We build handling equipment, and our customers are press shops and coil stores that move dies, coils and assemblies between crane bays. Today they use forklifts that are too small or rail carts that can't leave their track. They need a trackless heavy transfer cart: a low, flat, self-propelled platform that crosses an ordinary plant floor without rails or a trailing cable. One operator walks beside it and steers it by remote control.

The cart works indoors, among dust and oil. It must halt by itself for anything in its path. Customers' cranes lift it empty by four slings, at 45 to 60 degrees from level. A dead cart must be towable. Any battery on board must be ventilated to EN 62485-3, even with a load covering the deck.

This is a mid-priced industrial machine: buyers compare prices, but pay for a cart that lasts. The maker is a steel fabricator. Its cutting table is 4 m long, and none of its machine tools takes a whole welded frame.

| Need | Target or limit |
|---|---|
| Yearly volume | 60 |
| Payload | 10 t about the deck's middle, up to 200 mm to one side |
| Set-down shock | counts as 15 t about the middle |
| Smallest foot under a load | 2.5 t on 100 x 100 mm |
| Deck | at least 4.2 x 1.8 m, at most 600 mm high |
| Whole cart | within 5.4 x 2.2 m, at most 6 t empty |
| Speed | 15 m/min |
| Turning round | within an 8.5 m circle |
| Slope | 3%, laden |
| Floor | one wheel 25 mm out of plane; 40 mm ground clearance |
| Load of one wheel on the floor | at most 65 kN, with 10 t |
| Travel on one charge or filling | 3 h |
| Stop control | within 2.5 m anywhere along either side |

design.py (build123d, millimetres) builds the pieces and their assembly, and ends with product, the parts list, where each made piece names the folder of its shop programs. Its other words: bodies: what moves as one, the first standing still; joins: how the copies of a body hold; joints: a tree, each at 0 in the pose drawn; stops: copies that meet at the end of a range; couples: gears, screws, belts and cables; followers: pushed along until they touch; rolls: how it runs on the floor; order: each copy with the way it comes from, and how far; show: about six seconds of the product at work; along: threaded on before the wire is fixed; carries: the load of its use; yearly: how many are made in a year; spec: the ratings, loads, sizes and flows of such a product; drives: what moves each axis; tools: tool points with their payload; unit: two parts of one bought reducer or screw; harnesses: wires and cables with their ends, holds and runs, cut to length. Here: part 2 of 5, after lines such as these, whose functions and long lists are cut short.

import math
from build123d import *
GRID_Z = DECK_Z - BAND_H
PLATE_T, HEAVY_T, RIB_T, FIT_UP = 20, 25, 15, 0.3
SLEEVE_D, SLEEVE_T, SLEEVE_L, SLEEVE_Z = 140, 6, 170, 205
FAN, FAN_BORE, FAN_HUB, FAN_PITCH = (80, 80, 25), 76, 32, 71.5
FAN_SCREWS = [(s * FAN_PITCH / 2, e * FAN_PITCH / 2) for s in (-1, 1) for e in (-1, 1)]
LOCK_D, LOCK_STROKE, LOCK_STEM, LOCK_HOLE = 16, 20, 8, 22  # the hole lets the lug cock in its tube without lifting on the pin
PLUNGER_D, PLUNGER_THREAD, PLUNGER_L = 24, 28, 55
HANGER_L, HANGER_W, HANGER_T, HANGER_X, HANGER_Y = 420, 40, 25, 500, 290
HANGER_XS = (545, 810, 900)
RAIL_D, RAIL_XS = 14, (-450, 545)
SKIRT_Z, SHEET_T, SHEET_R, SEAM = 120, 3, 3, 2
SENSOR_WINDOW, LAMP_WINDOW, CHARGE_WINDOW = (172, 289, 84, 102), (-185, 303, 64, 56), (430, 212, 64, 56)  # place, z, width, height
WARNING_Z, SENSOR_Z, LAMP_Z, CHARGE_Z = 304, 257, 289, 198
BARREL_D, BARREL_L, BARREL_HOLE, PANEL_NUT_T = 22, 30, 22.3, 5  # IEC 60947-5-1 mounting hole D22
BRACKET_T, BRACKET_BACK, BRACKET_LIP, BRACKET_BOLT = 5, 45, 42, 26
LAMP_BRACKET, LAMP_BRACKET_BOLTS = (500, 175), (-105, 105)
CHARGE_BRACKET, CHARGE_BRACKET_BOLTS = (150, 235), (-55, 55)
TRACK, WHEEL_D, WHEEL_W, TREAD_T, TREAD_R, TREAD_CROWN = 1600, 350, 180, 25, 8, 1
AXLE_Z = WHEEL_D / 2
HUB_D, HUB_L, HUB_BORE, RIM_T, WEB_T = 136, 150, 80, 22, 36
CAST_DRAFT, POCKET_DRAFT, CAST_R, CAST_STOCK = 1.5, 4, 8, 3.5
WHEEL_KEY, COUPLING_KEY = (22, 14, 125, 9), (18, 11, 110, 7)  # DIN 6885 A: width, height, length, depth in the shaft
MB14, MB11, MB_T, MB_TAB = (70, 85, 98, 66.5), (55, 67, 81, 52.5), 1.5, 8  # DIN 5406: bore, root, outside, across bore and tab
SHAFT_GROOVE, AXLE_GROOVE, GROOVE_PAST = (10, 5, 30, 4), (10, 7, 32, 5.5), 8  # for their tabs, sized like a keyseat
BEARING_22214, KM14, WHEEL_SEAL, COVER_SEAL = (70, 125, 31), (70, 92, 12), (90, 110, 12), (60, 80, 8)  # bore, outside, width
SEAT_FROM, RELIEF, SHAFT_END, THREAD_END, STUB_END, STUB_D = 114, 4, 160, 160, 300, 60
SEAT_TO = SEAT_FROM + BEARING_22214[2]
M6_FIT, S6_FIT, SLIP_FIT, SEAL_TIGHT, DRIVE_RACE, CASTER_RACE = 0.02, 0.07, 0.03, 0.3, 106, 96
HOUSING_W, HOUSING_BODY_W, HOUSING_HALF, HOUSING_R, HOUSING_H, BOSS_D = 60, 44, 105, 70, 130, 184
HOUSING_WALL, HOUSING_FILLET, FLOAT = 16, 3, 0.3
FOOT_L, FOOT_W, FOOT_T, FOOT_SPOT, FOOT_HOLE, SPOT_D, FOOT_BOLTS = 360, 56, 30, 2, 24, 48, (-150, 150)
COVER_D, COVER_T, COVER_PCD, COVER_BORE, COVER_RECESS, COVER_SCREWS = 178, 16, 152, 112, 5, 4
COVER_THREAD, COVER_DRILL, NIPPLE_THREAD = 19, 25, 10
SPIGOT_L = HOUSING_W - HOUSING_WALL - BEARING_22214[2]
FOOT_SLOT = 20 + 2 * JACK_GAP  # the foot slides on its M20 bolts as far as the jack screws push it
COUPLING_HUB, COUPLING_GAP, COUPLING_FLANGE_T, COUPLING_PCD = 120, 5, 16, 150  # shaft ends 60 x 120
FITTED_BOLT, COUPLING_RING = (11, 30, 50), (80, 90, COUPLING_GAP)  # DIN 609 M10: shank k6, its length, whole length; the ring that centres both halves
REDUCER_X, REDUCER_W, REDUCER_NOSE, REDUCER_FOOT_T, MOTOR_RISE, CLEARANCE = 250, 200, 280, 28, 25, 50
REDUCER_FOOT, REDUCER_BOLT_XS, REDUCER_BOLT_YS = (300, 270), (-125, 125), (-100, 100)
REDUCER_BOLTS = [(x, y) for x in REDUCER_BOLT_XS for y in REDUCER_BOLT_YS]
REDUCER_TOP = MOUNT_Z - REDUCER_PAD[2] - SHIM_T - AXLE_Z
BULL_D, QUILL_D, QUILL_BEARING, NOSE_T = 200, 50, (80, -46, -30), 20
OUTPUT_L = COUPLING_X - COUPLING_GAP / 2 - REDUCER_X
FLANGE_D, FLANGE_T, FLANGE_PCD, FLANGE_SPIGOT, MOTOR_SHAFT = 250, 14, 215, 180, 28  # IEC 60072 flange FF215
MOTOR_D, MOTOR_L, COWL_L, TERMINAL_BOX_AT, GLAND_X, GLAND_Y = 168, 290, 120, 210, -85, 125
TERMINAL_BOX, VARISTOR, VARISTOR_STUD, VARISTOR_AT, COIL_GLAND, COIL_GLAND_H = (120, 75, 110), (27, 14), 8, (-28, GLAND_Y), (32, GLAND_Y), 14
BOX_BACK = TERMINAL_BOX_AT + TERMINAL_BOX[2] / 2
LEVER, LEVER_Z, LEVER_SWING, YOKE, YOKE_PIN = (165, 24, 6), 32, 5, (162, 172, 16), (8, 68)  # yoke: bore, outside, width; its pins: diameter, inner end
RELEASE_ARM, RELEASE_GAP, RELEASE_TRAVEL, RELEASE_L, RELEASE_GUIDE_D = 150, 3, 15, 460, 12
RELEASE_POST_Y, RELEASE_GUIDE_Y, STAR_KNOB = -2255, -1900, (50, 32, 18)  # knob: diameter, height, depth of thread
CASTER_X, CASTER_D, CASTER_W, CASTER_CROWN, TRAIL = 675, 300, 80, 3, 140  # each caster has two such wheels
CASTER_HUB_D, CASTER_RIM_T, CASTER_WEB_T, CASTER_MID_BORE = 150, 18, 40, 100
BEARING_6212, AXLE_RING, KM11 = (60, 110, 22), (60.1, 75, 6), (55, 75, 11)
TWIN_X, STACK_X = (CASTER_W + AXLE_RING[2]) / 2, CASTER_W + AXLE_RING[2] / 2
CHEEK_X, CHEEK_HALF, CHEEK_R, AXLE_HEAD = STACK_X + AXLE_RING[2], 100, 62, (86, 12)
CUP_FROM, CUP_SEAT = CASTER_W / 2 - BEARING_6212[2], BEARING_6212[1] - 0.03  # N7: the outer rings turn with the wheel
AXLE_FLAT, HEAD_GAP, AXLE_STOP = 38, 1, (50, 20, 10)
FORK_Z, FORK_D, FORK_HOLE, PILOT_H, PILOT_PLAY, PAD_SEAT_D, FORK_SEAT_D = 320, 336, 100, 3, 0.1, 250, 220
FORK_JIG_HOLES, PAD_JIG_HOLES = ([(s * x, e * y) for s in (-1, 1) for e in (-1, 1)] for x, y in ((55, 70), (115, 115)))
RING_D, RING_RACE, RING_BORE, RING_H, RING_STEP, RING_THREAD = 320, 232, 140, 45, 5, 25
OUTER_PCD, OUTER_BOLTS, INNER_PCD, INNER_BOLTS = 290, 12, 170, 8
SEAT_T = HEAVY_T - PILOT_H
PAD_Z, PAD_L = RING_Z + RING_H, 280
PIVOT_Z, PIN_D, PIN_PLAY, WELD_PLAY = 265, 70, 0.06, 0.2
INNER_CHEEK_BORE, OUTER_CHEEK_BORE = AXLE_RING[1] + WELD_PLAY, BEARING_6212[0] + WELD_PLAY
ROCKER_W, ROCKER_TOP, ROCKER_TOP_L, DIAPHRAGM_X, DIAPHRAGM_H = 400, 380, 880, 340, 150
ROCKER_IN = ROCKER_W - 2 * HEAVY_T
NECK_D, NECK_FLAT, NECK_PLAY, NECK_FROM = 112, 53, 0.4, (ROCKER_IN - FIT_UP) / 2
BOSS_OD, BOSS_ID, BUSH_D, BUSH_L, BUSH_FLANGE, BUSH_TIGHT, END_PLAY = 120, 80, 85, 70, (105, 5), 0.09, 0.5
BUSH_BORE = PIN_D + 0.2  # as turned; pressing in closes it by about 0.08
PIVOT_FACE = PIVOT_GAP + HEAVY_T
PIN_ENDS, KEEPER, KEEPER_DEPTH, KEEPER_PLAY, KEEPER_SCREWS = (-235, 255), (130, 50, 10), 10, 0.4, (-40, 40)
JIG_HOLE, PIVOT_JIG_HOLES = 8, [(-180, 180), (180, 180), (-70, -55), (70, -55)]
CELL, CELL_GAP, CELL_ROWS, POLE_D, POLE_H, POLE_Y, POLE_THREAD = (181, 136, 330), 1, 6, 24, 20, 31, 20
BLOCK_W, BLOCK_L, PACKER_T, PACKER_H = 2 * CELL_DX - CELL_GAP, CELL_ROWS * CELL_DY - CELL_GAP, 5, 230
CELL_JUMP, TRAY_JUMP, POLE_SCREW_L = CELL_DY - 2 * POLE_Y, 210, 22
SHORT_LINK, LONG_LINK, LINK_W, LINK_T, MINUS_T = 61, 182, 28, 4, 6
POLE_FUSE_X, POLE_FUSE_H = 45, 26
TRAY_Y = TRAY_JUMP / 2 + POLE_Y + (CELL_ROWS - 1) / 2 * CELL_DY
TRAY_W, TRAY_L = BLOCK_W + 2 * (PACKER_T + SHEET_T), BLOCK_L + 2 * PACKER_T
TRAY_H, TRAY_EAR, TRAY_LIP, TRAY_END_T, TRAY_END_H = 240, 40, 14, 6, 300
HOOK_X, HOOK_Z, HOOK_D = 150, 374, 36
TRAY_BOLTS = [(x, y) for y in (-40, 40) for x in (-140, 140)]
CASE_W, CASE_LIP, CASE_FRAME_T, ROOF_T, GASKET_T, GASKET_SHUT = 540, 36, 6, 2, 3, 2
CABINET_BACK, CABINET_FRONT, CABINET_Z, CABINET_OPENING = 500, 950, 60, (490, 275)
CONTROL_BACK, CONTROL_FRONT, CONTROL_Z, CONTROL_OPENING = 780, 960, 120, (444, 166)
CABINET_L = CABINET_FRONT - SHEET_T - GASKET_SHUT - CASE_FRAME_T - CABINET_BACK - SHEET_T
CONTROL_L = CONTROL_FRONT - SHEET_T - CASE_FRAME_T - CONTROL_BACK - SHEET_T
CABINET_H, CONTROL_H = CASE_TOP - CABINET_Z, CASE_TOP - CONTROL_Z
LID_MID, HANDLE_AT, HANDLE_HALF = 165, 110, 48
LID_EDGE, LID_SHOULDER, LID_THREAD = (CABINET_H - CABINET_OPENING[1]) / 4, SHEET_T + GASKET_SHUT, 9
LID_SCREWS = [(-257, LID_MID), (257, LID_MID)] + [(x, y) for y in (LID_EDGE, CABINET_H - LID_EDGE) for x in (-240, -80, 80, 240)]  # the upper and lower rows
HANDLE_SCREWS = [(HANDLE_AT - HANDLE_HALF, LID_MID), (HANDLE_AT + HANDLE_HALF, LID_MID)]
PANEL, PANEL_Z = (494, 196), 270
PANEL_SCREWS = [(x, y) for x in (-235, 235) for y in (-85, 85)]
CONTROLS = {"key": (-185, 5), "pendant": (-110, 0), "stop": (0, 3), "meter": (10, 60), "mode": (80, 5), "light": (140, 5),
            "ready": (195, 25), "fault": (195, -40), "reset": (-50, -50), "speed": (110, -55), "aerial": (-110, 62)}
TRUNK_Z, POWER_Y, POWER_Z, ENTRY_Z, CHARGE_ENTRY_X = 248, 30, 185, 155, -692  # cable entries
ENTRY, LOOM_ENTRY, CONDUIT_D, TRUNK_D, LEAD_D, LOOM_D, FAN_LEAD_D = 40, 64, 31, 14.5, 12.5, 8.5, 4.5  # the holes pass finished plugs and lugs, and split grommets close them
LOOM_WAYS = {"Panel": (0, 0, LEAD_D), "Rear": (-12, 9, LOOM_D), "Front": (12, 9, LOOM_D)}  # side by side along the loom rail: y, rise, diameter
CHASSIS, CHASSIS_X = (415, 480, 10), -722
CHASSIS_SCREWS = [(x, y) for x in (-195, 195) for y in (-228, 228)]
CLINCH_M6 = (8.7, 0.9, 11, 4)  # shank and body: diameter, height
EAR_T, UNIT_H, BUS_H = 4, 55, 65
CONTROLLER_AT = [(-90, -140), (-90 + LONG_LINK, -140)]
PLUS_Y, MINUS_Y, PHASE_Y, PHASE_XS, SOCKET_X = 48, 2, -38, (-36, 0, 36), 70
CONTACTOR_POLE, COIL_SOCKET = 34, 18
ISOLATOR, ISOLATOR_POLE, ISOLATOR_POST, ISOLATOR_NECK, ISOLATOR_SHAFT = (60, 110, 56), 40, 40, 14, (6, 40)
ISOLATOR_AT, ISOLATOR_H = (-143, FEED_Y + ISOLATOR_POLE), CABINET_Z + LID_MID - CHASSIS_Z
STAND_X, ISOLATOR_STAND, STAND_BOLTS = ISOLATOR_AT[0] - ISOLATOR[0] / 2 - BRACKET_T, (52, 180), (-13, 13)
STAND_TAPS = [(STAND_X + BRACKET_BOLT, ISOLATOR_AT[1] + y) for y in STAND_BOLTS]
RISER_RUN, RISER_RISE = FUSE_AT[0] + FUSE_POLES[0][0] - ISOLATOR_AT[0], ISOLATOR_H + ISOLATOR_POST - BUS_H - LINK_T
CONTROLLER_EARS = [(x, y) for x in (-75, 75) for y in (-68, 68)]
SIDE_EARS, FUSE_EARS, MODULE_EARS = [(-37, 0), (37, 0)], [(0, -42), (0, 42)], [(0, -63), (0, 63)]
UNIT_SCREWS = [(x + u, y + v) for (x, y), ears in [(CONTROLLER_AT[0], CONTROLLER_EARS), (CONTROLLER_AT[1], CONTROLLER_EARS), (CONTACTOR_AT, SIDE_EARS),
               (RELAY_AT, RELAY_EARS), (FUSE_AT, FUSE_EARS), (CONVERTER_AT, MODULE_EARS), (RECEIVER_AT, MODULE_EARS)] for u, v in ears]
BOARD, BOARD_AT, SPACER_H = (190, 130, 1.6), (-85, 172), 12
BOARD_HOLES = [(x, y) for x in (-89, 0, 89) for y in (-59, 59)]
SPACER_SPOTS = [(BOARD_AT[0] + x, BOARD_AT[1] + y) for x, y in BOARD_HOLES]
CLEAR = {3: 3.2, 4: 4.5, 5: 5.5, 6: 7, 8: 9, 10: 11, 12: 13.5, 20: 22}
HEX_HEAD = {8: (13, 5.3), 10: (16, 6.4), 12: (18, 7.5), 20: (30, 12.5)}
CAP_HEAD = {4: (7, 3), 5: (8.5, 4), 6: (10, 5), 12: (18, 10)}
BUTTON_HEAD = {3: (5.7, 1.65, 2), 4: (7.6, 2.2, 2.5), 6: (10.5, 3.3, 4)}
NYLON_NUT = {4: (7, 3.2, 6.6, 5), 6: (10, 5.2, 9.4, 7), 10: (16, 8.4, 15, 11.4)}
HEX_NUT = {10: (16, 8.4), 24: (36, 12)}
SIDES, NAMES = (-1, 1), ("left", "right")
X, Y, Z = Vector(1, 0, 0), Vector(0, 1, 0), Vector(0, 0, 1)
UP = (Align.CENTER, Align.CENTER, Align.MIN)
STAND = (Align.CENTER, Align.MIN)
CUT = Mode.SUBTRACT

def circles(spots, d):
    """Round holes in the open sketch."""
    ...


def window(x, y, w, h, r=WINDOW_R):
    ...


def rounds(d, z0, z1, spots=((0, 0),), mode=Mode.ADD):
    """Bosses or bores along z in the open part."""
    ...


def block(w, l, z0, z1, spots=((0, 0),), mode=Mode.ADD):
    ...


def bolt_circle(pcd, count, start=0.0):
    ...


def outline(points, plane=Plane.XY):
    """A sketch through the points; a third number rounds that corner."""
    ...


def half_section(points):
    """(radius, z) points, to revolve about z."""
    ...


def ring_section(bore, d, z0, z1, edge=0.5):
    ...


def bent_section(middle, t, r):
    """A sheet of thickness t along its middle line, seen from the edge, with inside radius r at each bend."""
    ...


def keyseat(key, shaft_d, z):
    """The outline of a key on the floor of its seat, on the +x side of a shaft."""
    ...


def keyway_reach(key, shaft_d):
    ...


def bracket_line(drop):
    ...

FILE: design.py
def bracket(size, bolts, barrels, foot=GRID_Z):
    """An angle whose lip is bolted on at the height foot: x points toward the lip, z along it."""
    with BuildPart() as part:
        extrude(bent_section(bracket_line(size[1]), BRACKET_T, BRACKET_T), size[0] / 2, both=True)
        rounds(BARREL_HOLE, 0, BRACKET_T, [(-abs(z - foot), u) for u, z in barrels], CUT)
        with Locations(*[Plane((0, u, BRACKET_BOLT), z_dir=X) for u in bolts]):
            Hole(CLEAR[8] / 2, BRACKET_T)
    return part.part


END_UNITS = [(SENSOR_WINDOW[0], WARNING_Z), (SENSOR_WINDOW[0], SENSOR_Z), (LAMP_WINDOW[0], LAMP_Z)]


def make_rear_lamp_bracket():
    return bracket(LAMP_BRACKET, LAMP_BRACKET_BOLTS, [(-x, z) for x, z in END_UNITS])


def make_front_lamp_bracket():
    return bracket(LAMP_BRACKET, LAMP_BRACKET_BOLTS, END_UNITS)


def make_socket_bracket():
    return bracket(CHARGE_BRACKET, CHARGE_BRACKET_BOLTS, [(0, CHARGE_Z)])


# ======== Drive wheels

def wheel_pocket(hub_d, hub_z, rim_d, rim_z, web_t):
    """The cast hollow between hub and rim on the +z side, from the hub outward."""
    lean, floor = math.tan(math.radians(POCKET_DRAFT)), web_t / 2
    return [(hub_d / 2, hub_z), (hub_d / 2 + lean * (hub_z - floor), floor, CAST_R), (rim_d / 2 - lean * (rim_z - floor), floor, CAST_R), (rim_d / 2, rim_z)]


def both_halves(upper):
    return upper + [(r, -z, *rest) for r, z, *rest in upper[::-1]]


CORE_D = WHEEL_D - 2 * TREAD_T
DRIVE_POCKET = wheel_pocket(HUB_D, HUB_L / 2, CORE_D - 2 * RIM_T, WHEEL_W / 2, WEB_T)


def make_drive_wheel_core():
    bore, hub, rim, face = HUB_BORE / 2, HUB_L / 2, CORE_D / 2, WHEEL_W / 2
    with BuildPart() as part:
        revolve(half_section(both_halves([(bore, hub - 1), (bore + 1, hub), *DRIVE_POCKET, (rim, face)])), Axis.Z)
        Box(keyway_reach(WHEEL_KEY, HUB_BORE), WHEEL_KEY[0], HUB_L, align=(Align.MIN, Align.CENTER, Align.CENTER), mode=CUT)
    return part.part


def tread(d, w, crown):
    core, edge = d / 2 - TREAD_T, d / 2 - crown
    with BuildPart() as part:
        with BuildSketch(Plane.XZ) as section:
            with BuildLine():
                Polyline((edge, w / 2), (core, w / 2), (core, -w / 2), (edge, -w / 2))
                ThreePointArc((edge, -w / 2), (d / 2, 0), (edge, w / 2))
            make_face()
            fillet(section.vertices().group_by(Axis.X)[-1], TREAD_R)
        revolve(axis=Axis.Z)
    return part.part


def make_drive_tread():
    return tread(WHEEL_D, WHEEL_W, TREAD_CROWN)


def drive_shaft_steps():
    """(diameter, from, to), from the coupling end outward."""
    seat, thread, under = BEARING_22214[0] + M6_FIT, KM14[0], KM14[0] - 3
    a, b = SEAT_TO - 1 - RELIEF, SEAT_TO - 1  # the relief lies under the bearing, so that the washer sits on the thread
    return [(STUB_D + M6_FIT, -STUB_END, -THREAD_END), (thread, -THREAD_END, -b), (under, -b, -a), (seat, -a, -SEAT_FROM), (WHEEL_SEAL[0], -SEAT_FROM, -HUB_L / 2),
            (HUB_BORE + S6_FIT, -HUB_L / 2, HUB_L / 2 - 2), (seat, HUB_L / 2 - 2, a), (under, a, b), (thread, b, SHAFT_END)]


def stepped(steps, edge=1):
    """The (radius, z) outline of a shaft, with a chamfer on every outside corner."""
    sizes, points = [0] + [d for d, _, _ in steps] + [0], []
    for before, (d, z0, z1), after in zip(sizes, steps, sizes[2:]):
        points += [(d / 2 - edge, z0), (d / 2, z0 + edge)] if before < d else [(d / 2, z0)]
        points += [(d / 2, z1 - edge), (d / 2 - edge, z1)] if after < d else [(d / 2, z1)]
    return [(0, steps[0][1]), *points, (0, steps[-1][2])]


STUB_KEY_Z = COUPLING_HUB / 2 - STUB_END


def make_drive_shaft():
    with BuildPart() as part:
        revolve(half_section(stepped(drive_shaft_steps())), Axis.Z)
        extrude(keyseat(WHEEL_KEY, HUB_BORE, 0), WHEEL_KEY[1], mode=CUT)
        extrude(keyseat(COUPLING_KEY, STUB_D, STUB_KEY_Z), COUPLING_KEY[1], mode=CUT)
        for side in SIDES:
            extrude(keyseat(SHAFT_GROOVE, KM14[0], side * (SEAT_TO + GROOVE_PAST)), SHAFT_GROOVE[1], mode=CUT)
    return part.part


WHEEL_SLEEVE = (BEARING_22214[0] + 0.15, WHEEL_SEAL[0], SEAT_FROM - HUB_L / 2)  # bore, outside, length
DISTANCE_SLEEVE = (BEARING_6212[0] + 0.3, 74, 2 * CUP_FROM)


def sleeve(bore, d, length):
    with BuildPart() as part:
        revolve(ring_section(bore, d, 0, length, 1), Axis.Z)
    return part.part


def make_wheel_sleeve():
    return sleeve(*WHEEL_SLEEVE)


def housing_casting(stock=0):
    """Parted at z = 0; stock lies on the boss's faces and on the foot's sole and ends."""
    under, sole = HOUSING_H - FOOT_T - FOOT_SPOT, HOUSING_H + stock
    with BuildPart() as part:
        body = outline([(-HOUSING_HALF, HOUSING_H - 5), (-HOUSING_HALF, -HOUSING_HALF, HOUSING_R), (HOUSING_HALF, -HOUSING_HALF, HOUSING_R), (HOUSING_HALF, HOUSING_H - 5)])
        extrude(body, HOUSING_BODY_W / 2, both=True, taper=CAST_DRAFT)
        with BuildSketch():
            Circle(BOSS_D / 2)
        extrude(amount=HOUSING_W / 2 + stock, both=True, taper=CAST_DRAFT)
        with BuildSketch(), Locations((0, under)):
            Rectangle(FOOT_L + 2 * stock, sole - under, align=STAND)
        extrude(amount=FOOT_W / 2, both=True, taper=CAST_DRAFT)
        webs = [f for f in part.faces().filter_by(Plane.XY) if abs(abs(f.center().Z) - HOUSING_BODY_W / 2) < 0.01]
        fillet([edge for web in webs for edge in web.inner_wires()[0].edges()], HOUSING_FILLET)
        root = part.edges().filter_by_position(Axis.Y, under, under + 1).filter_by_position(Axis.X, -HOUSING_HALF, HOUSING_HALF)
        fillet(root.filter_by_position(Axis.Z, -HOUSING_BODY_W / 2 - 1, HOUSING_BODY_W / 2 + 1), HOUSING_FILLET)
    return part.part


COVER_SPOTS = bolt_circle(COVER_PCD, COVER_SCREWS, 45)


def make_bearing_housing():
    """z points away from the wheel, y up to the foot."""
    face, bore = HOUSING_W / 2, BEARING_22214[1] / 2
    seal, shoulder = WHEEL_SEAL[1] / 2, HOUSING_WALL - HOUSING_W / 2
    with BuildPart() as part:
        add(housing_casting(CAST_STOCK))
        Box(FOOT_L, 2 * HOUSING_H, HOUSING_W, mode=Mode.INTERSECT)
        revolve(half_section([(0, -face), (seal + 1, -face), (seal, 1 - face), (seal, shoulder), (bore, shoulder), (bore, face - 1), (bore + 1, face), (0, face)]), Axis.Z, mode=CUT)
        rounds(10, face - COVER_THREAD, face, COVER_SPOTS, CUT)
        rounds(8.5, face - COVER_DRILL, face, COVER_SPOTS, CUT)
        spot_faces = [Plane((x, HOUSING_H - FOOT_T, 0), x_dir=X, z_dir=-Y) for x in FOOT_BOLTS]
        with Locations(*spot_faces):
            Cylinder(SPOT_D / 2, 2 * FOOT_SPOT, align=UP, mode=CUT)
        with BuildSketch(*spot_faces):
            SlotOverall(FOOT_SLOT, FOOT_HOLE)
        extrude(amount=-FOOT_T, mode=CUT)
        with Locations(Plane((HOUSING_HALF, 0, 0), z_dir=X)):  # grease way to the groove in the bearing's outer ring
            Hole(4, NIPPLE_THREAD)
            Hole(3.4, HOUSING_HALF)
    return part.part


def bearing_cover(spigot, seal_bore=0):
    """The spigot, below z = 0, centres the cover and meets the bearing's outer ring."""
    pilot, rim = BEARING_22214[1] / 2 - 0.05, COVER_D / 2
    with BuildPart() as part:
        revolve(half_section([(0, -spigot), (pilot - 1, -spigot), (pilot, 1 - spigot), (pilot, 0), (rim, 0), (rim, COVER_T - 2), (rim - 2, COVER_T), (0, COVER_T)]), Axis.Z)
        rounds(COVER_BORE, -spigot, COVER_RECESS, mode=CUT)
        rounds(CLEAR[10], 0, COVER_T, COVER_SPOTS, CUT)
        if seal_bore:
            revolve(half_section([(0, 0), (seal_bore / 2, 0), (seal_bore / 2, COVER_T - 1), (seal_bore / 2 + 1, COVER_T), (0, COVER_T)]), Axis.Z, mode=CUT)
    return part.part


def make_inner_cover():
    return bearing_cover(SPIGOT_L, COVER_SEAL[1])


def make_outer_cover():
    return bearing_cover(SPIGOT_L - 2 * FLOAT)


# ======== Rocking beam and casters

def make_rocker_web():
    """Low under the main beams, arched over the casters' sweep, and tapered under the deck's ribs; the pivot is the origin. A caster's 45 kN gives 170 MPa in the neck."""
    keel, arch, crest, brow, tip = -110, 45, 185, 160, CASTER_X + PAD_L / 2 + 15
    right = [(130, keel, 200), (410, -75, 100), (470, -5, 100), (560, arch, 100), (tip, arch, 30), (tip, brow, 30), (560, crest, 200), (490, crest, 30), (445, ROCKER_TOP - PIVOT_Z, 40)]
    with BuildPart() as part:
        with BuildSketch():
            add(outline(right + [(-x, *rest) for x, *rest in right[::-1]]))
            circles([(0, 0)], NECK_D + NECK_PLAY)
            with Locations((0, NECK_FLAT + NECK_PLAY / 2)):
                Rectangle(NECK_D, PLATE_T, align=STAND)
        extrude(amount=HEAVY_T)
    return part.part


def make_rocker_top():
    with BuildPart() as part:
        block(ROCKER_TOP_L, ROCKER_IN, 0, PLATE_T)
    return part.part


def make_rocker_diaphragm():
    with BuildPart() as part:
        block(ROCKER_IN, DIAPHRAGM_H, 0, RIB_T)
    return part.part


INNER_SPOTS, OUTER_SPOTS = bolt_circle(INNER_PCD, INNER_BOLTS, 22.5), bolt_circle(OUTER_PCD, OUTER_BOLTS)


def ring_seat(inner, outer, z):
    with BuildSketch(Plane.XY.offset(z)) as sketch:
        Circle(outer / 2)
        circles([(0, 0)], inner)
    extrude(sketch.sketch, PILOT_H, mode=CUT)


def make_rocker_pad():
    """The seat is faced round a pilot for the slewing ring's bore; a thick dummy ring, screwed on, keeps it flat while both sides of its edges are welded."""
    with BuildPart() as part:
        with BuildSketch():
            Rectangle(PAD_L, ROCKER_IN)
            circles([(0, 0)], FORK_HOLE)
            circles(INNER_SPOTS, CLEAR[12])
            circles(PAD_JIG_HOLES, JIG_HOLE)
        extrude(amount=HEAVY_T)
        ring_seat(RING_BORE - PILOT_PLAY, PAD_SEAT_D, 0)
    return part.part


def make_rocker_boss():
    """No weld touches it, so its seats stay as turned: the webs shut it in by its shoulders, and a flat on each neck keeps it from turning"""
    end, seat, neck = ROCKER_W / 2, BUSH_D / 2, NECK_D / 2
    bore = [(BOSS_ID / 2, end - BUSH_L - 2), (seat, end - BUSH_L - 2), (seat, end - 1), (seat + 1, end)]
    with BuildPart() as part:
        revolve(half_section(both_halves([*bore, (neck - 1, end), (neck, end - 1), (neck, NECK_FROM), (BOSS_OD / 2, NECK_FROM)])), Axis.Z)
        for z0, z1 in ((-end, -NECK_FROM), (NECK_FROM, end)):
            block(NECK_D - 2 * NECK_FLAT, NECK_D, z0, z1, [(-neck, 0)], CUT)
        with Locations(Plane((BOSS_OD / 2, 0, 0), z_dir=X)):
            Hole(4, BOSS_OD / 2)
    return part.part


def make_pivot_bush():
    bore, seat, (flange, t) = BUSH_BORE / 2, (BUSH_D + BUSH_TIGHT) / 2, BUSH_FLANGE
    with BuildPart() as part:
        revolve(half_section([(bore, 1 - BUSH_L), (bore + 1, -BUSH_L), (seat - 1, -BUSH_L), (seat, 2 - BUSH_L), (seat, 0), (flange / 2, 0), (flange / 2, t), (bore + 1, t), (bore, t - 1)]), Axis.Z)
    return part.part


KEEPER_SLOT = (PIVOT_FACE, PIVOT_FACE + KEEPER[2] + 0.6)


def make_pivot_pin():
    with BuildPart() as part:
        revolve(half_section(stepped([(PIN_D - PIN_PLAY, *PIN_ENDS)], 2)), Axis.Z)
        block(2 * (KEEPER_DEPTH + KEEPER_PLAY), PIN_D, *KEEPER_SLOT, [(PIN_D / 2, 0)], CUT)
    return part.part


def make_keeper_plate():
    with BuildPart() as part:
        with BuildSketch():
            RectangleRounded(*KEEPER[:2], 5)
            circles([(x, 0) for x in KEEPER_SCREWS], CLEAR[10])
        extrude(amount=KEEPER[2])
    return part.part


def make_fork_plate():
    """The seat is faced on the welded fork, inside a rim that centres the slewing ring."""
    with BuildPart() as part:
        with BuildSketch():
            Circle(FORK_D / 2)
            circles([(0, 0)], FORK_HOLE)
            circles(OUTER_SPOTS, CLEAR[12])
            circles(FORK_JIG_HOLES, JIG_HOLE)
        extrude(amount=HEAVY_T)
        ring_seat(FORK_SEAT_D, RING_D + PILOT_PLAY, SEAT_T)
    return part.part


def fork_cheek(bore):
    """The axle is the origin; the swivel axis lies TRAIL ahead of it, toward -x."""
    top = FORK_Z - CASTER_D / 2
    with BuildPart() as part:
        with BuildSketch():
            add(outline([(-TRAIL - CHEEK_HALF, top), (-TRAIL - CHEEK_HALF, top - PLATE_T), (-CHEEK_R / 2, -CHEEK_R, 50), (CHEEK_R, -CHEEK_R, 50), (CHEEK_R, CHEEK_R, 50), (CHEEK_HALF - TRAIL, top)]))
            circles([(0, 0)], bore)
        extrude(amount=PLATE_T)
    return part.part


def make_inner_cheek():
    return fork_cheek(INNER_CHEEK_BORE)


def make_outer_cheek():
    return fork_cheek(OUTER_CHEEK_BORE)


CASTER_CORE_D = CASTER_D - 2 * TREAD_T
CASTER_POCKET = wheel_pocket(CASTER_HUB_D, CASTER_W / 2, CASTER_CORE_D - 2 * CASTER_RIM_T, CASTER_W / 2, CASTER_WEB_T)


def make_caster_wheel_core():
    seat, face = CUP_SEAT / 2, CASTER_W / 2
    with BuildPart() as part:
        revolve(half_section(both_halves([(CASTER_MID_BORE / 2, CUP_FROM), (seat, CUP_FROM), (seat, face - 1), (seat + 1, face), *CASTER_POCKET, (CASTER_CORE_D / 2, face)])), Axis.Z)
    return part.part


def make_caster_tread():
    """Twin wheels roll round each other as the caster swings, and each scrubs only its own small patch."""
    return tread(CASTER_D, CASTER_W, CASTER_CROWN)


def make_distance_sleeve():
    return sleeve(*DISTANCE_SLEEVE)


def caster_axle_steps():
    """Head, shoulder, journal, relief and thread."""
    face = CHEEK_X + PLATE_T
    a, b, neck = face - 1 - RELIEF, face - 1, -face - HEAD_GAP
    return [(AXLE_HEAD[0], neck - AXLE_HEAD[1], neck), (AXLE_RING[1], neck, -STACK_X), (BEARING_6212[0] - SLIP_FIT, -STACK_X, a), (KM11[0] - 3, a, b), (KM11[0], b, face + KM11[2] + 4)]


AXLE_GROOVE_Z = CHEEK_X + PLATE_T + GROOVE_PAST


def make_caster_axle():
    """The nut clamps inner rings, sleeves and spacers to the outer cheek alone; the inner cheek is free to lie where welding leaves it."""
    _, z0, z1 = caster_axle_steps()[0]
    with BuildPart() as part:
        revolve(half_section(stepped(caster_axle_steps())), Axis.Z)
        block(20, AXLE_HEAD[0], z0, z1, [(AXLE_FLAT + 10, 0)], CUT)
        extrude(keyseat(AXLE_GROOVE, BEARING_6212[0], AXLE_GROOVE_Z), AXLE_GROOVE[1], mode=CUT)
    return part.part


def make_axle_stop():
    """Lies against the flat of the axle's head."""
    with BuildPart() as part:
        Box(*AXLE_STOP)
    return part.part


# ======== Battery

TRAY_LINE = [(s * (TRAY_W - SHEET_T) / 2, z) for s, z in ((-1, TRAY_H), (-1, SHEET_T / 2), (1, SHEET_T / 2), (1, TRAY_H))]


def make_battery_tray():
    """A trough; its floor runs on past the inner end wall as an ear for the bolts."""
    with BuildPart() as part:
        section = bent_section(TRAY_LINE, SHEET_T, SHEET_R)
        extrude(section, TRAY_L / 2 + TRAY_EAR, dir=-Y)
        extrude(section, TRAY_L / 2 + TRAY_LIP, dir=Y)
        rounds(CLEAR[10], 0, SHEET_T, [(x, y - TRAY_Y) for x, y in TRAY_BOLTS if y > 0], CUT)
    return part.part


def make_tray_end():
    """Its ears stand above the cells, between the hatch's ribs, so that hooks lift the tray out full."""
    half = TRAY_W / 2 - SHEET_T
    ear = half - HOOK_X
    right = [(half, 0, SHEET_R + 1), (half, HOOK_Z + ear, 30), (HOOK_X - ear, HOOK_Z + ear, 30), (HOOK_X - ear, TRAY_END_H, 20)]
    with BuildPart() as part:
        with BuildSketch():
            add(outline(right + [(-x, *rest) for x, *rest in right[::-1]]))
            circles([(s * HOOK_X, HOOK_Z) for s in SIDES], HOOK_D)
        extrude(amount=TRAY_END_T)
    return part.part


def packer(length):
    """Wedges the cells in their tray; the sheet's thickness is chosen to suit each set."""
    with BuildPart() as part:
        block(length, PACKER_H, 0, PACKER_T)
    return part.part


def make_side_packer():
    return packer(BLOCK_L)


def make_end_packer():
    return packer(BLOCK_W)


def link(pitch, t=LINK_T):
    with BuildPart() as part:
        with BuildSketch():
            SlotCenterToCenter(pitch, LINK_W)
            circles([(s * pitch / 2, 0) for s in SIDES], CLEAR[10])
        extrude(amount=t)
    return part.part


def make_short_link():
    return link(SHORT_LINK)


def make_long_link():
    return link(LONG_LINK)


RETURN_SPOTS = [(s * LONG_LINK / 6, 0) for s in SIDES]


def make_minus_bar():
    """Each return has a terminal of its own: the battery's at one end, the controls' and the charger's on the two M6."""
    with BuildPart() as part:
        add(link(LONG_LINK, MINUS_T))
        rounds(6, 0, MINUS_T, RETURN_SPOTS, CUT)
    return part.part


RISER_LINE = [(-RISER_RUN - LINK_W / 2, RISER_RISE), (-RISER_RUN / 2, RISER_RISE), (-RISER_RUN / 2, 0), (LINK_W / 2, 0)]


def make_riser_bar():
    """From the isolator down to the fuse block."""
    with BuildPart() as part:
        extrude(bent_section(RISER_LINE, LINK_T, LINK_T), LINK_W / 2, both=True)
        rounds(CLEAR[10], -LINK_T, RISER_RISE + LINK_T, [(0, 0), (-RISER_RUN, 0)], CUT)
    return part.part


# ======== Cabinet and control box

def case_line(high):
    wall, lip, top = (CASE_W - SHEET_T) / 2, CASE_W / 2 + CASE_LIP, high - SHEET_T / 2
    return [(-lip, top), (-wall, top), (-wall, SHEET_T / 2), (wall, SHEET_T / 2), (wall, top), (lip, top)]


def case_bolts(back):
    """Where a case hangs: x along the cart, y outward from the case's back wall."""
    return [(s * HANGER_Y, x - back - SHEET_T) for x in HANGER_XS if x > back for s in SIDES]


def case_shell(back, length, high):
    with BuildPart() as part:
        extrude(bent_section(case_line(high), SHEET_T, SHEET_R), length, dir=Y)
        rounds(CLEAR[8] + 1, high - SHEET_T, high, case_bolts(back), CUT)
    return part.part


def in_cabinet(x):
    return -x - CABINET_BACK - SHEET_T


FLOOR_HOLES = [(y, in_cabinet(CHASSIS_X + x)) for x, y in CHASSIS_SCREWS]
MOTOR_ENTRY_XS = [CHASSIS_X + x for x, _ in CONTROLLER_AT]


def make_cabinet_shell():
    with BuildPart() as part:
        add(case_shell(CABINET_BACK, CABINET_L, CABINET_H))
        rounds(CLINCH_M6[0], 0, SHEET_T, FLOOR_HOLES, CUT)
        for side, x in [(-1, x) for x in MOTOR_ENTRY_XS] + [(1, CHARGE_ENTRY_X)]:
            with Locations(Plane((side * CASE_W / 2, in_cabinet(x), ENTRY_Z - CABINET_Z), z_dir=X * side)):
                Hole(ENTRY / 2, SHEET_T)
    return part.part


def make_control_shell():
    return case_shell(CONTROL_BACK, CONTROL_L, CONTROL_H)


def case_end(high):
    return outline([(-CASE_W / 2, high), (-CASE_W / 2, 0, SHEET_R + SHEET_T), (CASE_W / 2, 0, SHEET_R + SHEET_T), (CASE_W / 2, high)])


def make_cabinet_back():
    with BuildPart() as part:
        with BuildSketch():
            add(case_end(CABINET_H))
            circles([(0, TRUNK_Z - CABINET_Z)], LOOM_ENTRY)
            circles([(s * POWER_Y, POWER_Z - CABINET_Z) for s in SIDES], ENTRY)
        extrude(amount=SHEET_T)
    return part.part


def make_control_back():
    with BuildPart() as part:
        with BuildSketch():
            add(case_end(CONTROL_H))
            circles([(0, TRUNK_Z - CONTROL_Z)], ENTRY)
        extrude(amount=SHEET_T)
    return part.part


def make_cabinet_frame():
    with BuildPart() as part:
        with BuildSketch():
            add(case_end(CABINET_H))
            window(0, CABINET_H / 2, *CABINET_OPENING)
            circles(LID_SCREWS, 6)
        extrude(amount=CASE_FRAME_T)
    return part.part


PANEL_TAPS = [(x, y + PANEL_Z - CONTROL_Z) for x, y in PANEL_SCREWS]


def make_control_frame():
    with BuildPart() as part:
        with BuildSketch():
            add(case_end(CONTROL_H))
            window(0, PANEL_Z - CONTROL_Z, *CONTROL_OPENING)
            circles(PANEL_TAPS, 6)
        extrude(amount=CASE_FRAME_T)
    return part.part


def case_roof(back, length):
    with BuildPart() as part:
        with BuildSketch():
            with Locations((0, -SHEET_T)):
                RectangleRounded(CASE_W + 2 * CASE_LIP, SHEET_T + length + CASE_FRAME_T, 2, align=STAND)
            circles(case_bolts(back), CLEAR[8] + 1)
        extrude(amount=ROOF_T)
    return part.part


def make_cabinet_roof():
    return case_roof(CABINET_BACK, CABINET_L)


def make_control_roof():
    return case_roof(CONTROL_BACK, CONTROL_L)


KNOB_AT = (-ISOLATOR_AT[1], LID_MID)


def make_cabinet_lid():
    with BuildPart() as part:
        with BuildSketch():
            add(case_end(CABINET_H + ROOF_T))
            circles(LID_SCREWS, CLEAR[8])
            circles(HANDLE_SCREWS, CLEAR[6])
            circles([KNOB_AT], BARREL_HOLE)
        extrude(amount=SHEET_T)
    return part.part


def make_lid_gasket():
    """Drawn free; the shoulders of the lid's screws stop its squeeze at a third."""
    with BuildPart() as part:
        with BuildSketch():
            add(case_end(CABINET_H))
            window(0, CABINET_H / 2, *CABINET_OPENING)
            circles(LID_SCREWS, CLEAR[8])
        extrude(amount=GASKET_T)
    return part.part


def make_isolator_stand():
    return bracket(ISOLATOR_STAND, STAND_BOLTS, [(0, ISOLATOR_H)], foot=0)


def make_control_panel():
    with BuildPart() as part:
        with BuildSketch():
            RectangleRounded(*PANEL, 4)
            circles(list(CONTROLS.values()), BARREL_HOLE)
            circles(PANEL_SCREWS, CLEAR[6])
        extrude(amount=SHEET_T)
    return part.part


def make_heat_plate():
    """Carries the switchgear, and spreads the controllers' heat into the cabinet's floor; it comes out through the opening with all that is on it."""
    with BuildPart() as part:
        with BuildSketch():
            RectangleRounded(*CHASSIS[:2], 5)
            circles(CHASSIS_SCREWS, CLEAR[6])
            circles(STAND_TAPS, 8)
            circles(UNIT_SCREWS, 5)
            circles(SPACER_SPOTS, 3)
        extrude(amount=CHASSIS[2])
    return part.part


def make_logic_board():
    with BuildPart() as part:
        with BuildSketch():
            Rectangle(*BOARD[:2])
            circles(BOARD_HOLES, CLEAR[3])
        extrude(amount=BOARD[2])
    return part.part


# ======== Bought: fasteners, bearings and seals

def hexagon(across, z0, z1, mode=Mode.ADD):
    with BuildSketch(Plane.XY.offset(z0)) as sketch:
        RegularPolygon(across / 2, 6, major_radius=False)
    extrude(sketch.sketch, z1 - z0, mode=mode)


def make_hex_bolt(d, length):
    across, high = HEX_HEAD[d]
    with BuildPart() as part:
        rounds(d, -length, 0)
        hexagon(across, 0, high)
    return part.part


def make_cap_screw(d, length):
    head, key = CAP_HEAD[d]
    with BuildPart() as part:
        rounds(d, -length, 0)
        rounds(head, 0, d)
        hexagon(key, d * 0.45, d, CUT)
    return part.part


def make_button_screw(d, length):
    head, high, key = BUTTON_HEAD[d]
    with BuildPart() as part:
        revolve(half_section([(0, -length), (d / 2, -length), (d / 2, 0), (head / 2, 0), (head / 2, high * 0.15), (head * 0.4, high * 0.65), (key * 0.62, high), (0, high)]), Axis.Z)
        hexagon(key, high * 0.4, high, CUT)
    return part.part


def make_pole_screw():
    with BuildPart() as part:
        rounds(10, -POLE_SCREW_L, 0)
        hexagon(22, 0, 10)
    return part.part


def make_clinch_nut():
    shank, deep, body, high = CLINCH_M6
    with BuildPart() as part:
        rounds(shank, -deep, 0)
        rounds(body, 0, high)
        Hole(3)
    return part.part

def make_fitted_bolt():
    """Its shank fills the reamed holes of both flanges: six take the brake's 3300 N m at 77 MPa of shear."""
    shank, plain, length = FITTED_BOLT
    with BuildPart() as part:
        add(make_hex_bolt(10, length))
        rounds(shank, -plain, 0)
    return part.part


def make_shoulder_screw():
    with BuildPart() as part:
        revolve(half_section(stepped([(6, -LID_SHOULDER - LID_THREAD, -LID_SHOULDER), (8, -LID_SHOULDER, 0), (13, 0, 3.1)], 0.2)), Axis.Z)
        block(1.6, 13, 1.5, 3.1, mode=CUT)
    return part.part


def make_hex_nut(d):
    across, high = HEX_NUT[d]
    with BuildPart() as part:
        hexagon(across, 0, high)
        Hole(d / 2)
    return part.part


def make_lug_plunger():
    """The body of the indexing plunger; its nose, at z = 0, is flush with the inside of the tube."""
    with BuildPart() as part:
        rounds(PLUNGER_D, 0, PLUNGER_THREAD)
        hexagon(27, PLUNGER_THREAD, 2 * LOCK_STROKE)
        rounds(22, 2 * LOCK_STROKE, PLUNGER_L)
        rounds(LOCK_D + 0.1, 0, 2 * LOCK_STROKE, mode=CUT)
        Hole(LOCK_STEM / 2 + 0.05)
    return part.part


def make_lock_pin():
    top = PLUNGER_L
    with BuildPart() as part:
        revolve(half_section(stepped([(LOCK_D, -LOCK_STROKE, LOCK_STROKE), (LOCK_STEM, LOCK_STROKE, top), (20, top, top + 15), (33, top + 15, top + 25)])), Axis.Z)
    return part.part


def make_release_screw():
    with BuildPart() as part:
        rounds(10, -RELEASE_L, 0)
    return part.part


def make_release_knob():
    d, high, thread = STAR_KNOB
    with BuildPart() as part:
        rounds(22, 0, thread)
        rounds(d, thread, high)
        rounds(14, thread, high, bolt_circle(d + 5, 7), CUT)
        rounds(10, 0, thread, mode=CUT)
    return part.part


def make_board_spacer():
    with BuildPart() as part:
        rounds(3, -6, 0)
        hexagon(5.5, 0, SPACER_H)
        rounds(3, SPACER_H - 7, SPACER_H, mode=CUT)
    return part.part


def make_panel_nut():
    with BuildPart() as part:
        hexagon(27, -PANEL_NUT_T, 0)
        Hole(BARREL_D / 2)
    return part.part


def make_lock_nut(bore, d, wide):
    with BuildPart() as part:
        revolve(half_section([(bore / 2, 0), (d / 2 - 4, 0), (d / 2, 3), (d / 2, wide), (bore / 2, wide)]), Axis.Z)
        with PolarLocations(d / 2, 4):
            Box(7, 8, wide, align=UP, mode=CUT)
    return part.part


def make_tab_washer(bore, root, d, across):
    """The inner tab lies in the shaft's groove; the tooth that is bent into the nut is drawn flat"""
    with BuildPart() as part:
        with BuildSketch():
            Circle(root / 2)
            with PolarLocations(root / 2, 17):
                Rectangle(d - root, MB_TAB - 1)
            Circle(bore / 2 + 0.1, mode=CUT)
            with Locations((across - bore / 2, 0)):
                Rectangle(MB_TAB, MB_TAB, align=(Align.MIN, Align.CENTER))
        extrude(amount=MB_T)
    return part.part


def make_nylon_nut(d):
    across, high, collar, top = NYLON_NUT[d]
    with BuildPart() as part:
        hexagon(across, 0, high)
        rounds(collar, high, top)
        Hole(d / 2)
    return part.part


def make_flat_ring(bore, d, t):
    with BuildPart() as part:
        rounds(d, 0, t)
        Hole(bore / 2)
    return part.part


def make_key(key):
    with BuildPart() as part:
        with BuildSketch():
            SlotOverall(key[2], key[0])
        extrude(amount=key[1])
    return part.part


def make_bearing_ring(bore, d, z0, z1):
    with BuildPart() as part:
        revolve(ring_section(bore, d, z0, z1, 1.5), Axis.Z)
    return part.part


def make_lip_seal(bore, d, wide):
    r, big = bore / 2, (d + SEAL_TIGHT) / 2
    with BuildPart() as part:
        revolve(half_section([(r + 1, wide), (r + 1, 4), (r, 3), (r, 2), (r + 3, 1), (r + 3, wide - 2), (big - 2, wide - 2), (big - 2, 0), (big, 0), (big, wide)]), Axis.Z)
    return part.part


def make_grease_nipple():
    with BuildPart() as part:
        revolve(half_section(stepped([(8, -7, 0), (4.5, 0, 7), (6.5, 7, 11)], 0.8)), Axis.Z)
        hexagon(9, 0, 4)
    return part.part


def make_slewing_outer_ring():
    with BuildPart() as part:
        revolve(ring_section(RING_RACE + 0.1, RING_D, 0, RING_H - RING_STEP, 1), Axis.Z)
        rounds(12, 0, RING_THREAD, OUTER_SPOTS, CUT)
    return part.part


def make_slewing_inner_ring():
    with BuildPart() as part:
        revolve(ring_section(RING_BORE, RING_RACE, RING_STEP, RING_H, 1), Axis.Z)
        rounds(12, RING_H - RING_THREAD, RING_H, INNER_SPOTS, CUT)
    return part.part


def make_grommet(bore, hole, wall):
    with BuildPart() as part:
        revolve(half_section(both_halves([(bore / 2, wall / 2 + 3), (hole / 2, wall / 2 + 3), (hole / 2 + 2, wall / 2 + 1), (hole / 2 + 2, wall / 2), (hole / 2, wall / 2)])), Axis.Z)
    return part.part


def make_loom_grommet():
    with BuildPart() as part:
        add(make_grommet(LEAD_D, LOOM_ENTRY, SHEET_T))
        with Locations(LOOM_WAYS["Rear"][:2], LOOM_WAYS["Front"][:2]):
            Hole(LOOM_D / 2)
    return part.part


def make_sleeve_trim():
    """A length of edge trim round the end of a cable sleeve, with a gap for the loom rail."""
    outer, inner = SLEEVE_D / 2, SLEEVE_D / 2 - SLEEVE_T
    with BuildPart() as part:
        revolve(half_section([(inner - 2, -8), (inner, -8), (inner, 0), (outer, 0), (outer, -8), (outer + 2, -8), (outer + 2, 3, 3), (inner - 2, 3, 3)]), Axis.Z)
        block(RAIL_D + 4, 3 * SLEEVE_T, -8, 3, [(0, inner)], CUT)
    return part.part


def make_lid_handle():
    half = HANDLE_HALF
    with BuildPart() as part:
        with BuildLine(Plane.XZ):
            FilletPolyline((-half, 0), (-half, 30), (half, 30), (half, 0), radius=14)
        with BuildSketch(Plane((-half, 0, 0))):
            Circle(6)
        sweep()
        rounds(6, 0, 13, [(-half, 0), (half, 0)], CUT)
    return part.part


# ======== Bought: the drives

COUPLING_SPOTS = bolt_circle(COUPLING_PCD, 6)


def make_gear_coupling():
    """One half, from its flange's face: a crowned hub in its sleeve, drawn as one solid"""
    start, end, bore, pilot, t = COUPLING_GAP / 2, COUPLING_HUB + COUPLING_GAP / 2, STUB_D / 2, COUPLING_RING[1] / 2 + 0.02, COUPLING_FLANGE_T
    with BuildPart() as part:
        revolve(half_section([(pilot + 0.5, 0), (pilot, 0.5), (pilot, start), (bore, start), (bore, end - 1), (bore + 1, end), (45, end), (45, 62), (56, 62), (60, 58), (60, t), (87, t), (87, 0)]), Axis.Z)
        rounds(FITTED_BOLT[0], 0, t, COUPLING_SPOTS, CUT)
        Box(keyway_reach(COUPLING_KEY, STUB_D), COUPLING_KEY[0], end, align=(Align.MIN, Align.CENTER, Align.MIN), mode=CUT)
    return part.part


MOTOR_SPOTS = bolt_circle(FLANGE_PCD, 4, 45)


def make_reducer_case():
    """Hangs by its feet; the output lies along x, the motor's flange faces -y."""
    top, low, nose = REDUCER_TOP, CLEARANCE - AXLE_Z, Plane((0, 0, MOTOR_RISE), x_dir=X, z_dir=-Y)
    with BuildPart() as part:
        extrude(outline([(135, top - 10), (135, low, 90), (-120, low, 60), (-215, -70, 30), (-215, 130, 30), (-135, top - 10)], Plane.YZ), REDUCER_W / 2, both=True)
        block(*REDUCER_FOOT, top - REDUCER_FOOT_T, top)
        rounds(CLEAR[20], top - REDUCER_FOOT_T, top, REDUCER_BOLTS, CUT)
        with Locations(Plane.YZ):
            Cylinder(80, REDUCER_W + 36)
        with Locations(nose):
            rounds(170, 200, REDUCER_NOSE)
            rounds(FLANGE_D, REDUCER_NOSE - NOSE_T, REDUCER_NOSE)
            rounds(FLANGE_SPIGOT, REDUCER_NOSE - 5, REDUCER_NOSE, mode=CUT)
            rounds(12, REDUCER_NOSE - NOSE_T, REDUCER_NOSE, MOTOR_SPOTS, CUT)
            rounds(QUILL_D + 0.1, 0, REDUCER_NOSE, mode=CUT)
            rounds(QUILL_BEARING[0] + 0.1, REDUCER_NOSE + QUILL_BEARING[1] - 0.1, REDUCER_NOSE + QUILL_BEARING[2] + 0.1, mode=CUT)
        extrude(outline([(120, 150), (120, low + 15, 80), (-115, low + 15, 50), (-195, -60), (-195, 115), (-140, 150)], Plane.YZ), REDUCER_W / 2 - 15, both=True, mode=CUT)
        with Locations(Plane.YZ):
            Hole(35.05)
    return part.part


def make_reducer_output():
    """The last wheel on its shaft; the stages before it are left out"""
    with BuildPart() as part:
        boss = REDUCER_W / 2 + 18
        revolve(half_section(stepped([(70, -boss, -35), (BULL_D, -35, 35), (70, 35, boss + 2), (STUB_D + M6_FIT, boss + 2, OUTPUT_L)])), Axis.Z)
        extrude(keyseat(COUPLING_KEY, STUB_D, OUTPUT_L - COUPLING_HUB / 2), COUPLING_KEY[1], mode=CUT)
    return part.part


def make_reducer_input():
    """The quill, in its bearing, takes the motor's shaft and key; z = 0 is the flange's face."""
    with BuildPart() as part:
        tip = BULL_D / 2 + 0.2 - REDUCER_NOSE
        revolve(half_section([(0, tip), (34, tip), (44, tip + 35), (QUILL_D / 2, tip + 42), (QUILL_D / 2, -6), (0, -6)]), Axis.Z)
        rounds(*QUILL_BEARING)
        rounds(MOTOR_SHAFT, -62, 0, mode=CUT)
        block(8, 8, -62, 0, [(0, MOTOR_SHAFT / 2 - 0.7)], CUT)
    return part.part


def make_motor_stator():
    """Finned case with flange and terminal box; z runs from the flange's face to the tail, y is up."""
    with BuildPart() as part:
        rounds(FLANGE_SPIGOT - 0.04, -4, 0)
        rounds(FLANGE_D, 0, FLANGE_T)
        rounds(MOTOR_D, FLANGE_T, MOTOR_L)
        with BuildSketch(Plane.XY.offset(60)):
            for start in (-27, -13.5, 0, 13.5, 27):
                with PolarLocations(MOTOR_D / 2 + 5, 4, start):
                    Rectangle(18, 4)
        extrude(amount=MOTOR_L - 80)
        block(*TERMINAL_BOX[:2], BOX_BACK - TERMINAL_BOX[2], BOX_BACK, [(0, GLAND_Y - 10)])
        rounds(16, BOX_BACK, BOX_BACK + COIL_GLAND_H, [COIL_GLAND])
        rounds(5, BOX_BACK - VARISTOR_STUD - 3, BOX_BACK, [VARISTOR_AT], CUT)
        with Locations(Plane((GLAND_X, GLAND_Y, TERMINAL_BOX_AT), z_dir=X)):
            rounds(44, 0, 25)
        rounds(CLEAR[12], 0, FLANGE_T, MOTOR_SPOTS, CUT)
        rounds(30.1, -4, MOTOR_L, mode=CUT)
        rounds(101, 50, 260, mode=CUT)
    return part.part


def make_motor_rotor():
    with BuildPart() as part:
        revolve(half_section(stepped([(MOTOR_SHAFT, -60, 0), (30, 0, 60), (100, 60, 250), (30, 250, MOTOR_L + 108)], 0.5)), Axis.Z)
        block(8, 7, -55, -8, [(0, MOTOR_SHAFT / 2 - 0.5)])
    return part.part


def make_hall_board():
    with BuildPart() as part:
        rounds(96, 258, 260)
        Hole(25)
        block(4, 4, 252, 258, bolt_circle(84, 3))
    return part.part


BRAKE_BOLTS = bolt_circle(140, 3, 60)


def make_brake_disc():
    """The friction disc on its toothed hub."""
    with BuildPart() as part:
        rounds(124, 0.1, 10)
        rounds(52, 10, 22)
        Hole(15)
    return part.part


def make_brake_plate():
    with BuildPart() as part:
        rounds(156, 10.1, 20)
        Hole(30)
        rounds(12, 10, 20, BRAKE_BOLTS, CUT)
    return part.part


def make_brake_coil():
    with BuildPart() as part:
        rounds(156, 20, 62)
        Hole(30)
        rounds(12, 0, 68, BRAKE_BOLTS)
        with Locations(*[Plane((0, 0, LEVER_Z), z_dir=Y * side) for side in SIDES]):
            rounds(YOKE_PIN[0] + 0.1, YOKE_PIN[1] - 0.1, YOKE[0] / 2, mode=CUT)
    return part.part


def make_brake_lever():
    """The yoke tilts on the coil's body and draws the pressure plate off the disc; its two draw bolts and its return spring are left out"""
    (bore, d, wide), (long, high, t) = YOKE, LEVER
    with BuildPart() as part:
        Cylinder(d / 2, wide)
        Box(long, high, t, align=(Align.MIN, Align.CENTER, Align.CENTER))
        Cylinder(bore / 2, wide, mode=CUT)
        block(d, d, -wide, wide, [(-(d + wide) / 2, 0)], CUT)
        with Locations(*[Plane((0, 0, 0), z_dir=Y * side) for side in SIDES]):
            rounds(*YOKE_PIN, d / 2 - 1)
    return part.part


def make_brake_varistor():
    """Lies across the brake's coil at the motor's terminals: it takes the coil's 1 J and holds its spike to 110 V."""
    with BuildPart() as part:
        rounds(5, -VARISTOR_STUD, 0)
        hexagon(VARISTOR[0], 0, VARISTOR[1])
    return part.part


def make_motor_fan():
    with BuildPart() as part:
        rounds(44, 74, 106)
        rounds(120, 74, 77)
        with Locations((0, 0, 74)), PolarLocations(48, 8):
            Box(58, 3, 30, align=UP)
        Hole(15)
    return part.part


def make_fan_cowl():
    with BuildPart() as part:
        r = MOTOR_D / 2 + 7
        revolve(half_section([(r, -15), (r + 1.5, -15), (r + 1.5, COWL_L, 16), (0, COWL_L), (0, COWL_L - 1.5), (r, COWL_L - 1.5, 14.5)]), Axis.Z)
        with Locations((0, 0, -15)), PolarLocations(MOTOR_D / 2 + 3.75, 4, 45):
            Box(7.5, 12, 14, align=UP)
        block(10, LEVER[1] + 4, -15, LEVER_Z + LEVER[2] / 2, [(r, 0)], CUT)
        for x in range(-54, 55, 12):
            block(7, 2 * math.sqrt(66**2 - x**2), COWL_L - 2, COWL_L, [(x, 0)], CUT)
    return part.part


# ======== Bought: the electrics

def poles(spots, d, z0, z1):
    """Terminal posts, tapped from the top."""
    rounds(POLE_D if d == 10 else 18, z0, z1, spots)
    rounds(d, z1 - POLE_THREAD, z1, spots, CUT)


CELL_POLES = [(0, -POLE_Y), (0, POLE_Y)]


def make_cell():
    with BuildPart() as part:
        Box(*CELL, align=UP)
        poles(CELL_POLES, 10, CELL[2], CELL[2] + POLE_H)
        rounds(28, CELL[2], CELL[2] + 10)  # safety valve
    return part.part


def make_connector(pitch):
    """A flexible lead with an eye moulded on each end; its slight bow is drawn straight"""
    ends = [(s * pitch / 2, 0) for s in SIDES]
    with BuildPart() as part:
        rounds(32, 0, LINK_T, ends)
        with Locations(Plane((0, 0, 6), z_dir=X)):
            Cylinder(6.5, pitch - 27)
        rounds(CLEAR[10], 0, LINK_T, ends, CUT)
    return part.part


def make_battery_fuse():
    """Its strap is bolted on the plus pole, and the lead on top of the fuse."""
    with BuildPart() as part:
        with BuildSketch(), Locations((POLE_FUSE_X / 2, 0)):
            SlotCenterToCenter(POLE_FUSE_X, LINK_W)
        extrude(amount=LINK_T)
        block(LINK_W, LINK_W, 0, POLE_FUSE_H - 4, [(POLE_FUSE_X, 0)])
        poles([(POLE_FUSE_X, 0)], 10, LINK_T, POLE_FUSE_H)
        Hole(CLEAR[10] / 2)
    return part.part


def make_well_fan():
    """Frame, hub and blades are drawn as one solid"""
    with BuildPart() as part:
        with BuildSketch():
            RectangleRounded(*FAN[:2], 4)
            circles([(0, 0)], FAN_BORE)
            circles(FAN_SCREWS, CLEAR[4])
            Circle(FAN_HUB / 2)
            with PolarLocations((FAN_HUB + FAN_BORE) / 4, 7):
                Rectangle((FAN_BORE - FAN_HUB) / 2 + 1, 2)
        extrude(amount=FAN[2])
    return part.part


def eared_case(base, body, ears):
    block(*base, 0, EAR_T)
    block(*body[:2], EAR_T, body[2])
    rounds(CLEAR[5], 0, EAR_T, ears, CUT)


SUPPLY_POLES, PHASE_POLES = [(0, PLUS_Y), (0, MINUS_Y)], [(x, PHASE_Y) for x in PHASE_XS]
CONTACTOR_POLES, ISOLATOR_POLES = [(0, s * CONTACTOR_POLE) for s in SIDES], [(0, s * ISOLATOR_POLE) for s in SIDES]
UPPER_BUS_H = BUS_H + LINK_T


def make_motor_controller():
    with BuildPart() as part:
        eared_case((170, 150), (170, 120, UNIT_H), CONTROLLER_EARS)
        poles(SUPPLY_POLES, 10, UNIT_H, BUS_H)
        poles(PHASE_POLES, 8, UNIT_H, BUS_H)
        block(10, 18, UNIT_H - 9, UNIT_H, [(s * SOCKET_X, PHASE_Y) for s in SIDES], CUT)
    return part.part


def make_contactor():
    with BuildPart() as part:
        eared_case((88, 100), (60, 100, UNIT_H), SIDE_EARS)
        poles(CONTACTOR_POLES, 10, UNIT_H, UPPER_BUS_H)
        block(10, 10, UNIT_H - 9, UNIT_H, [(COIL_SOCKET, 0)], CUT)
    return part.part
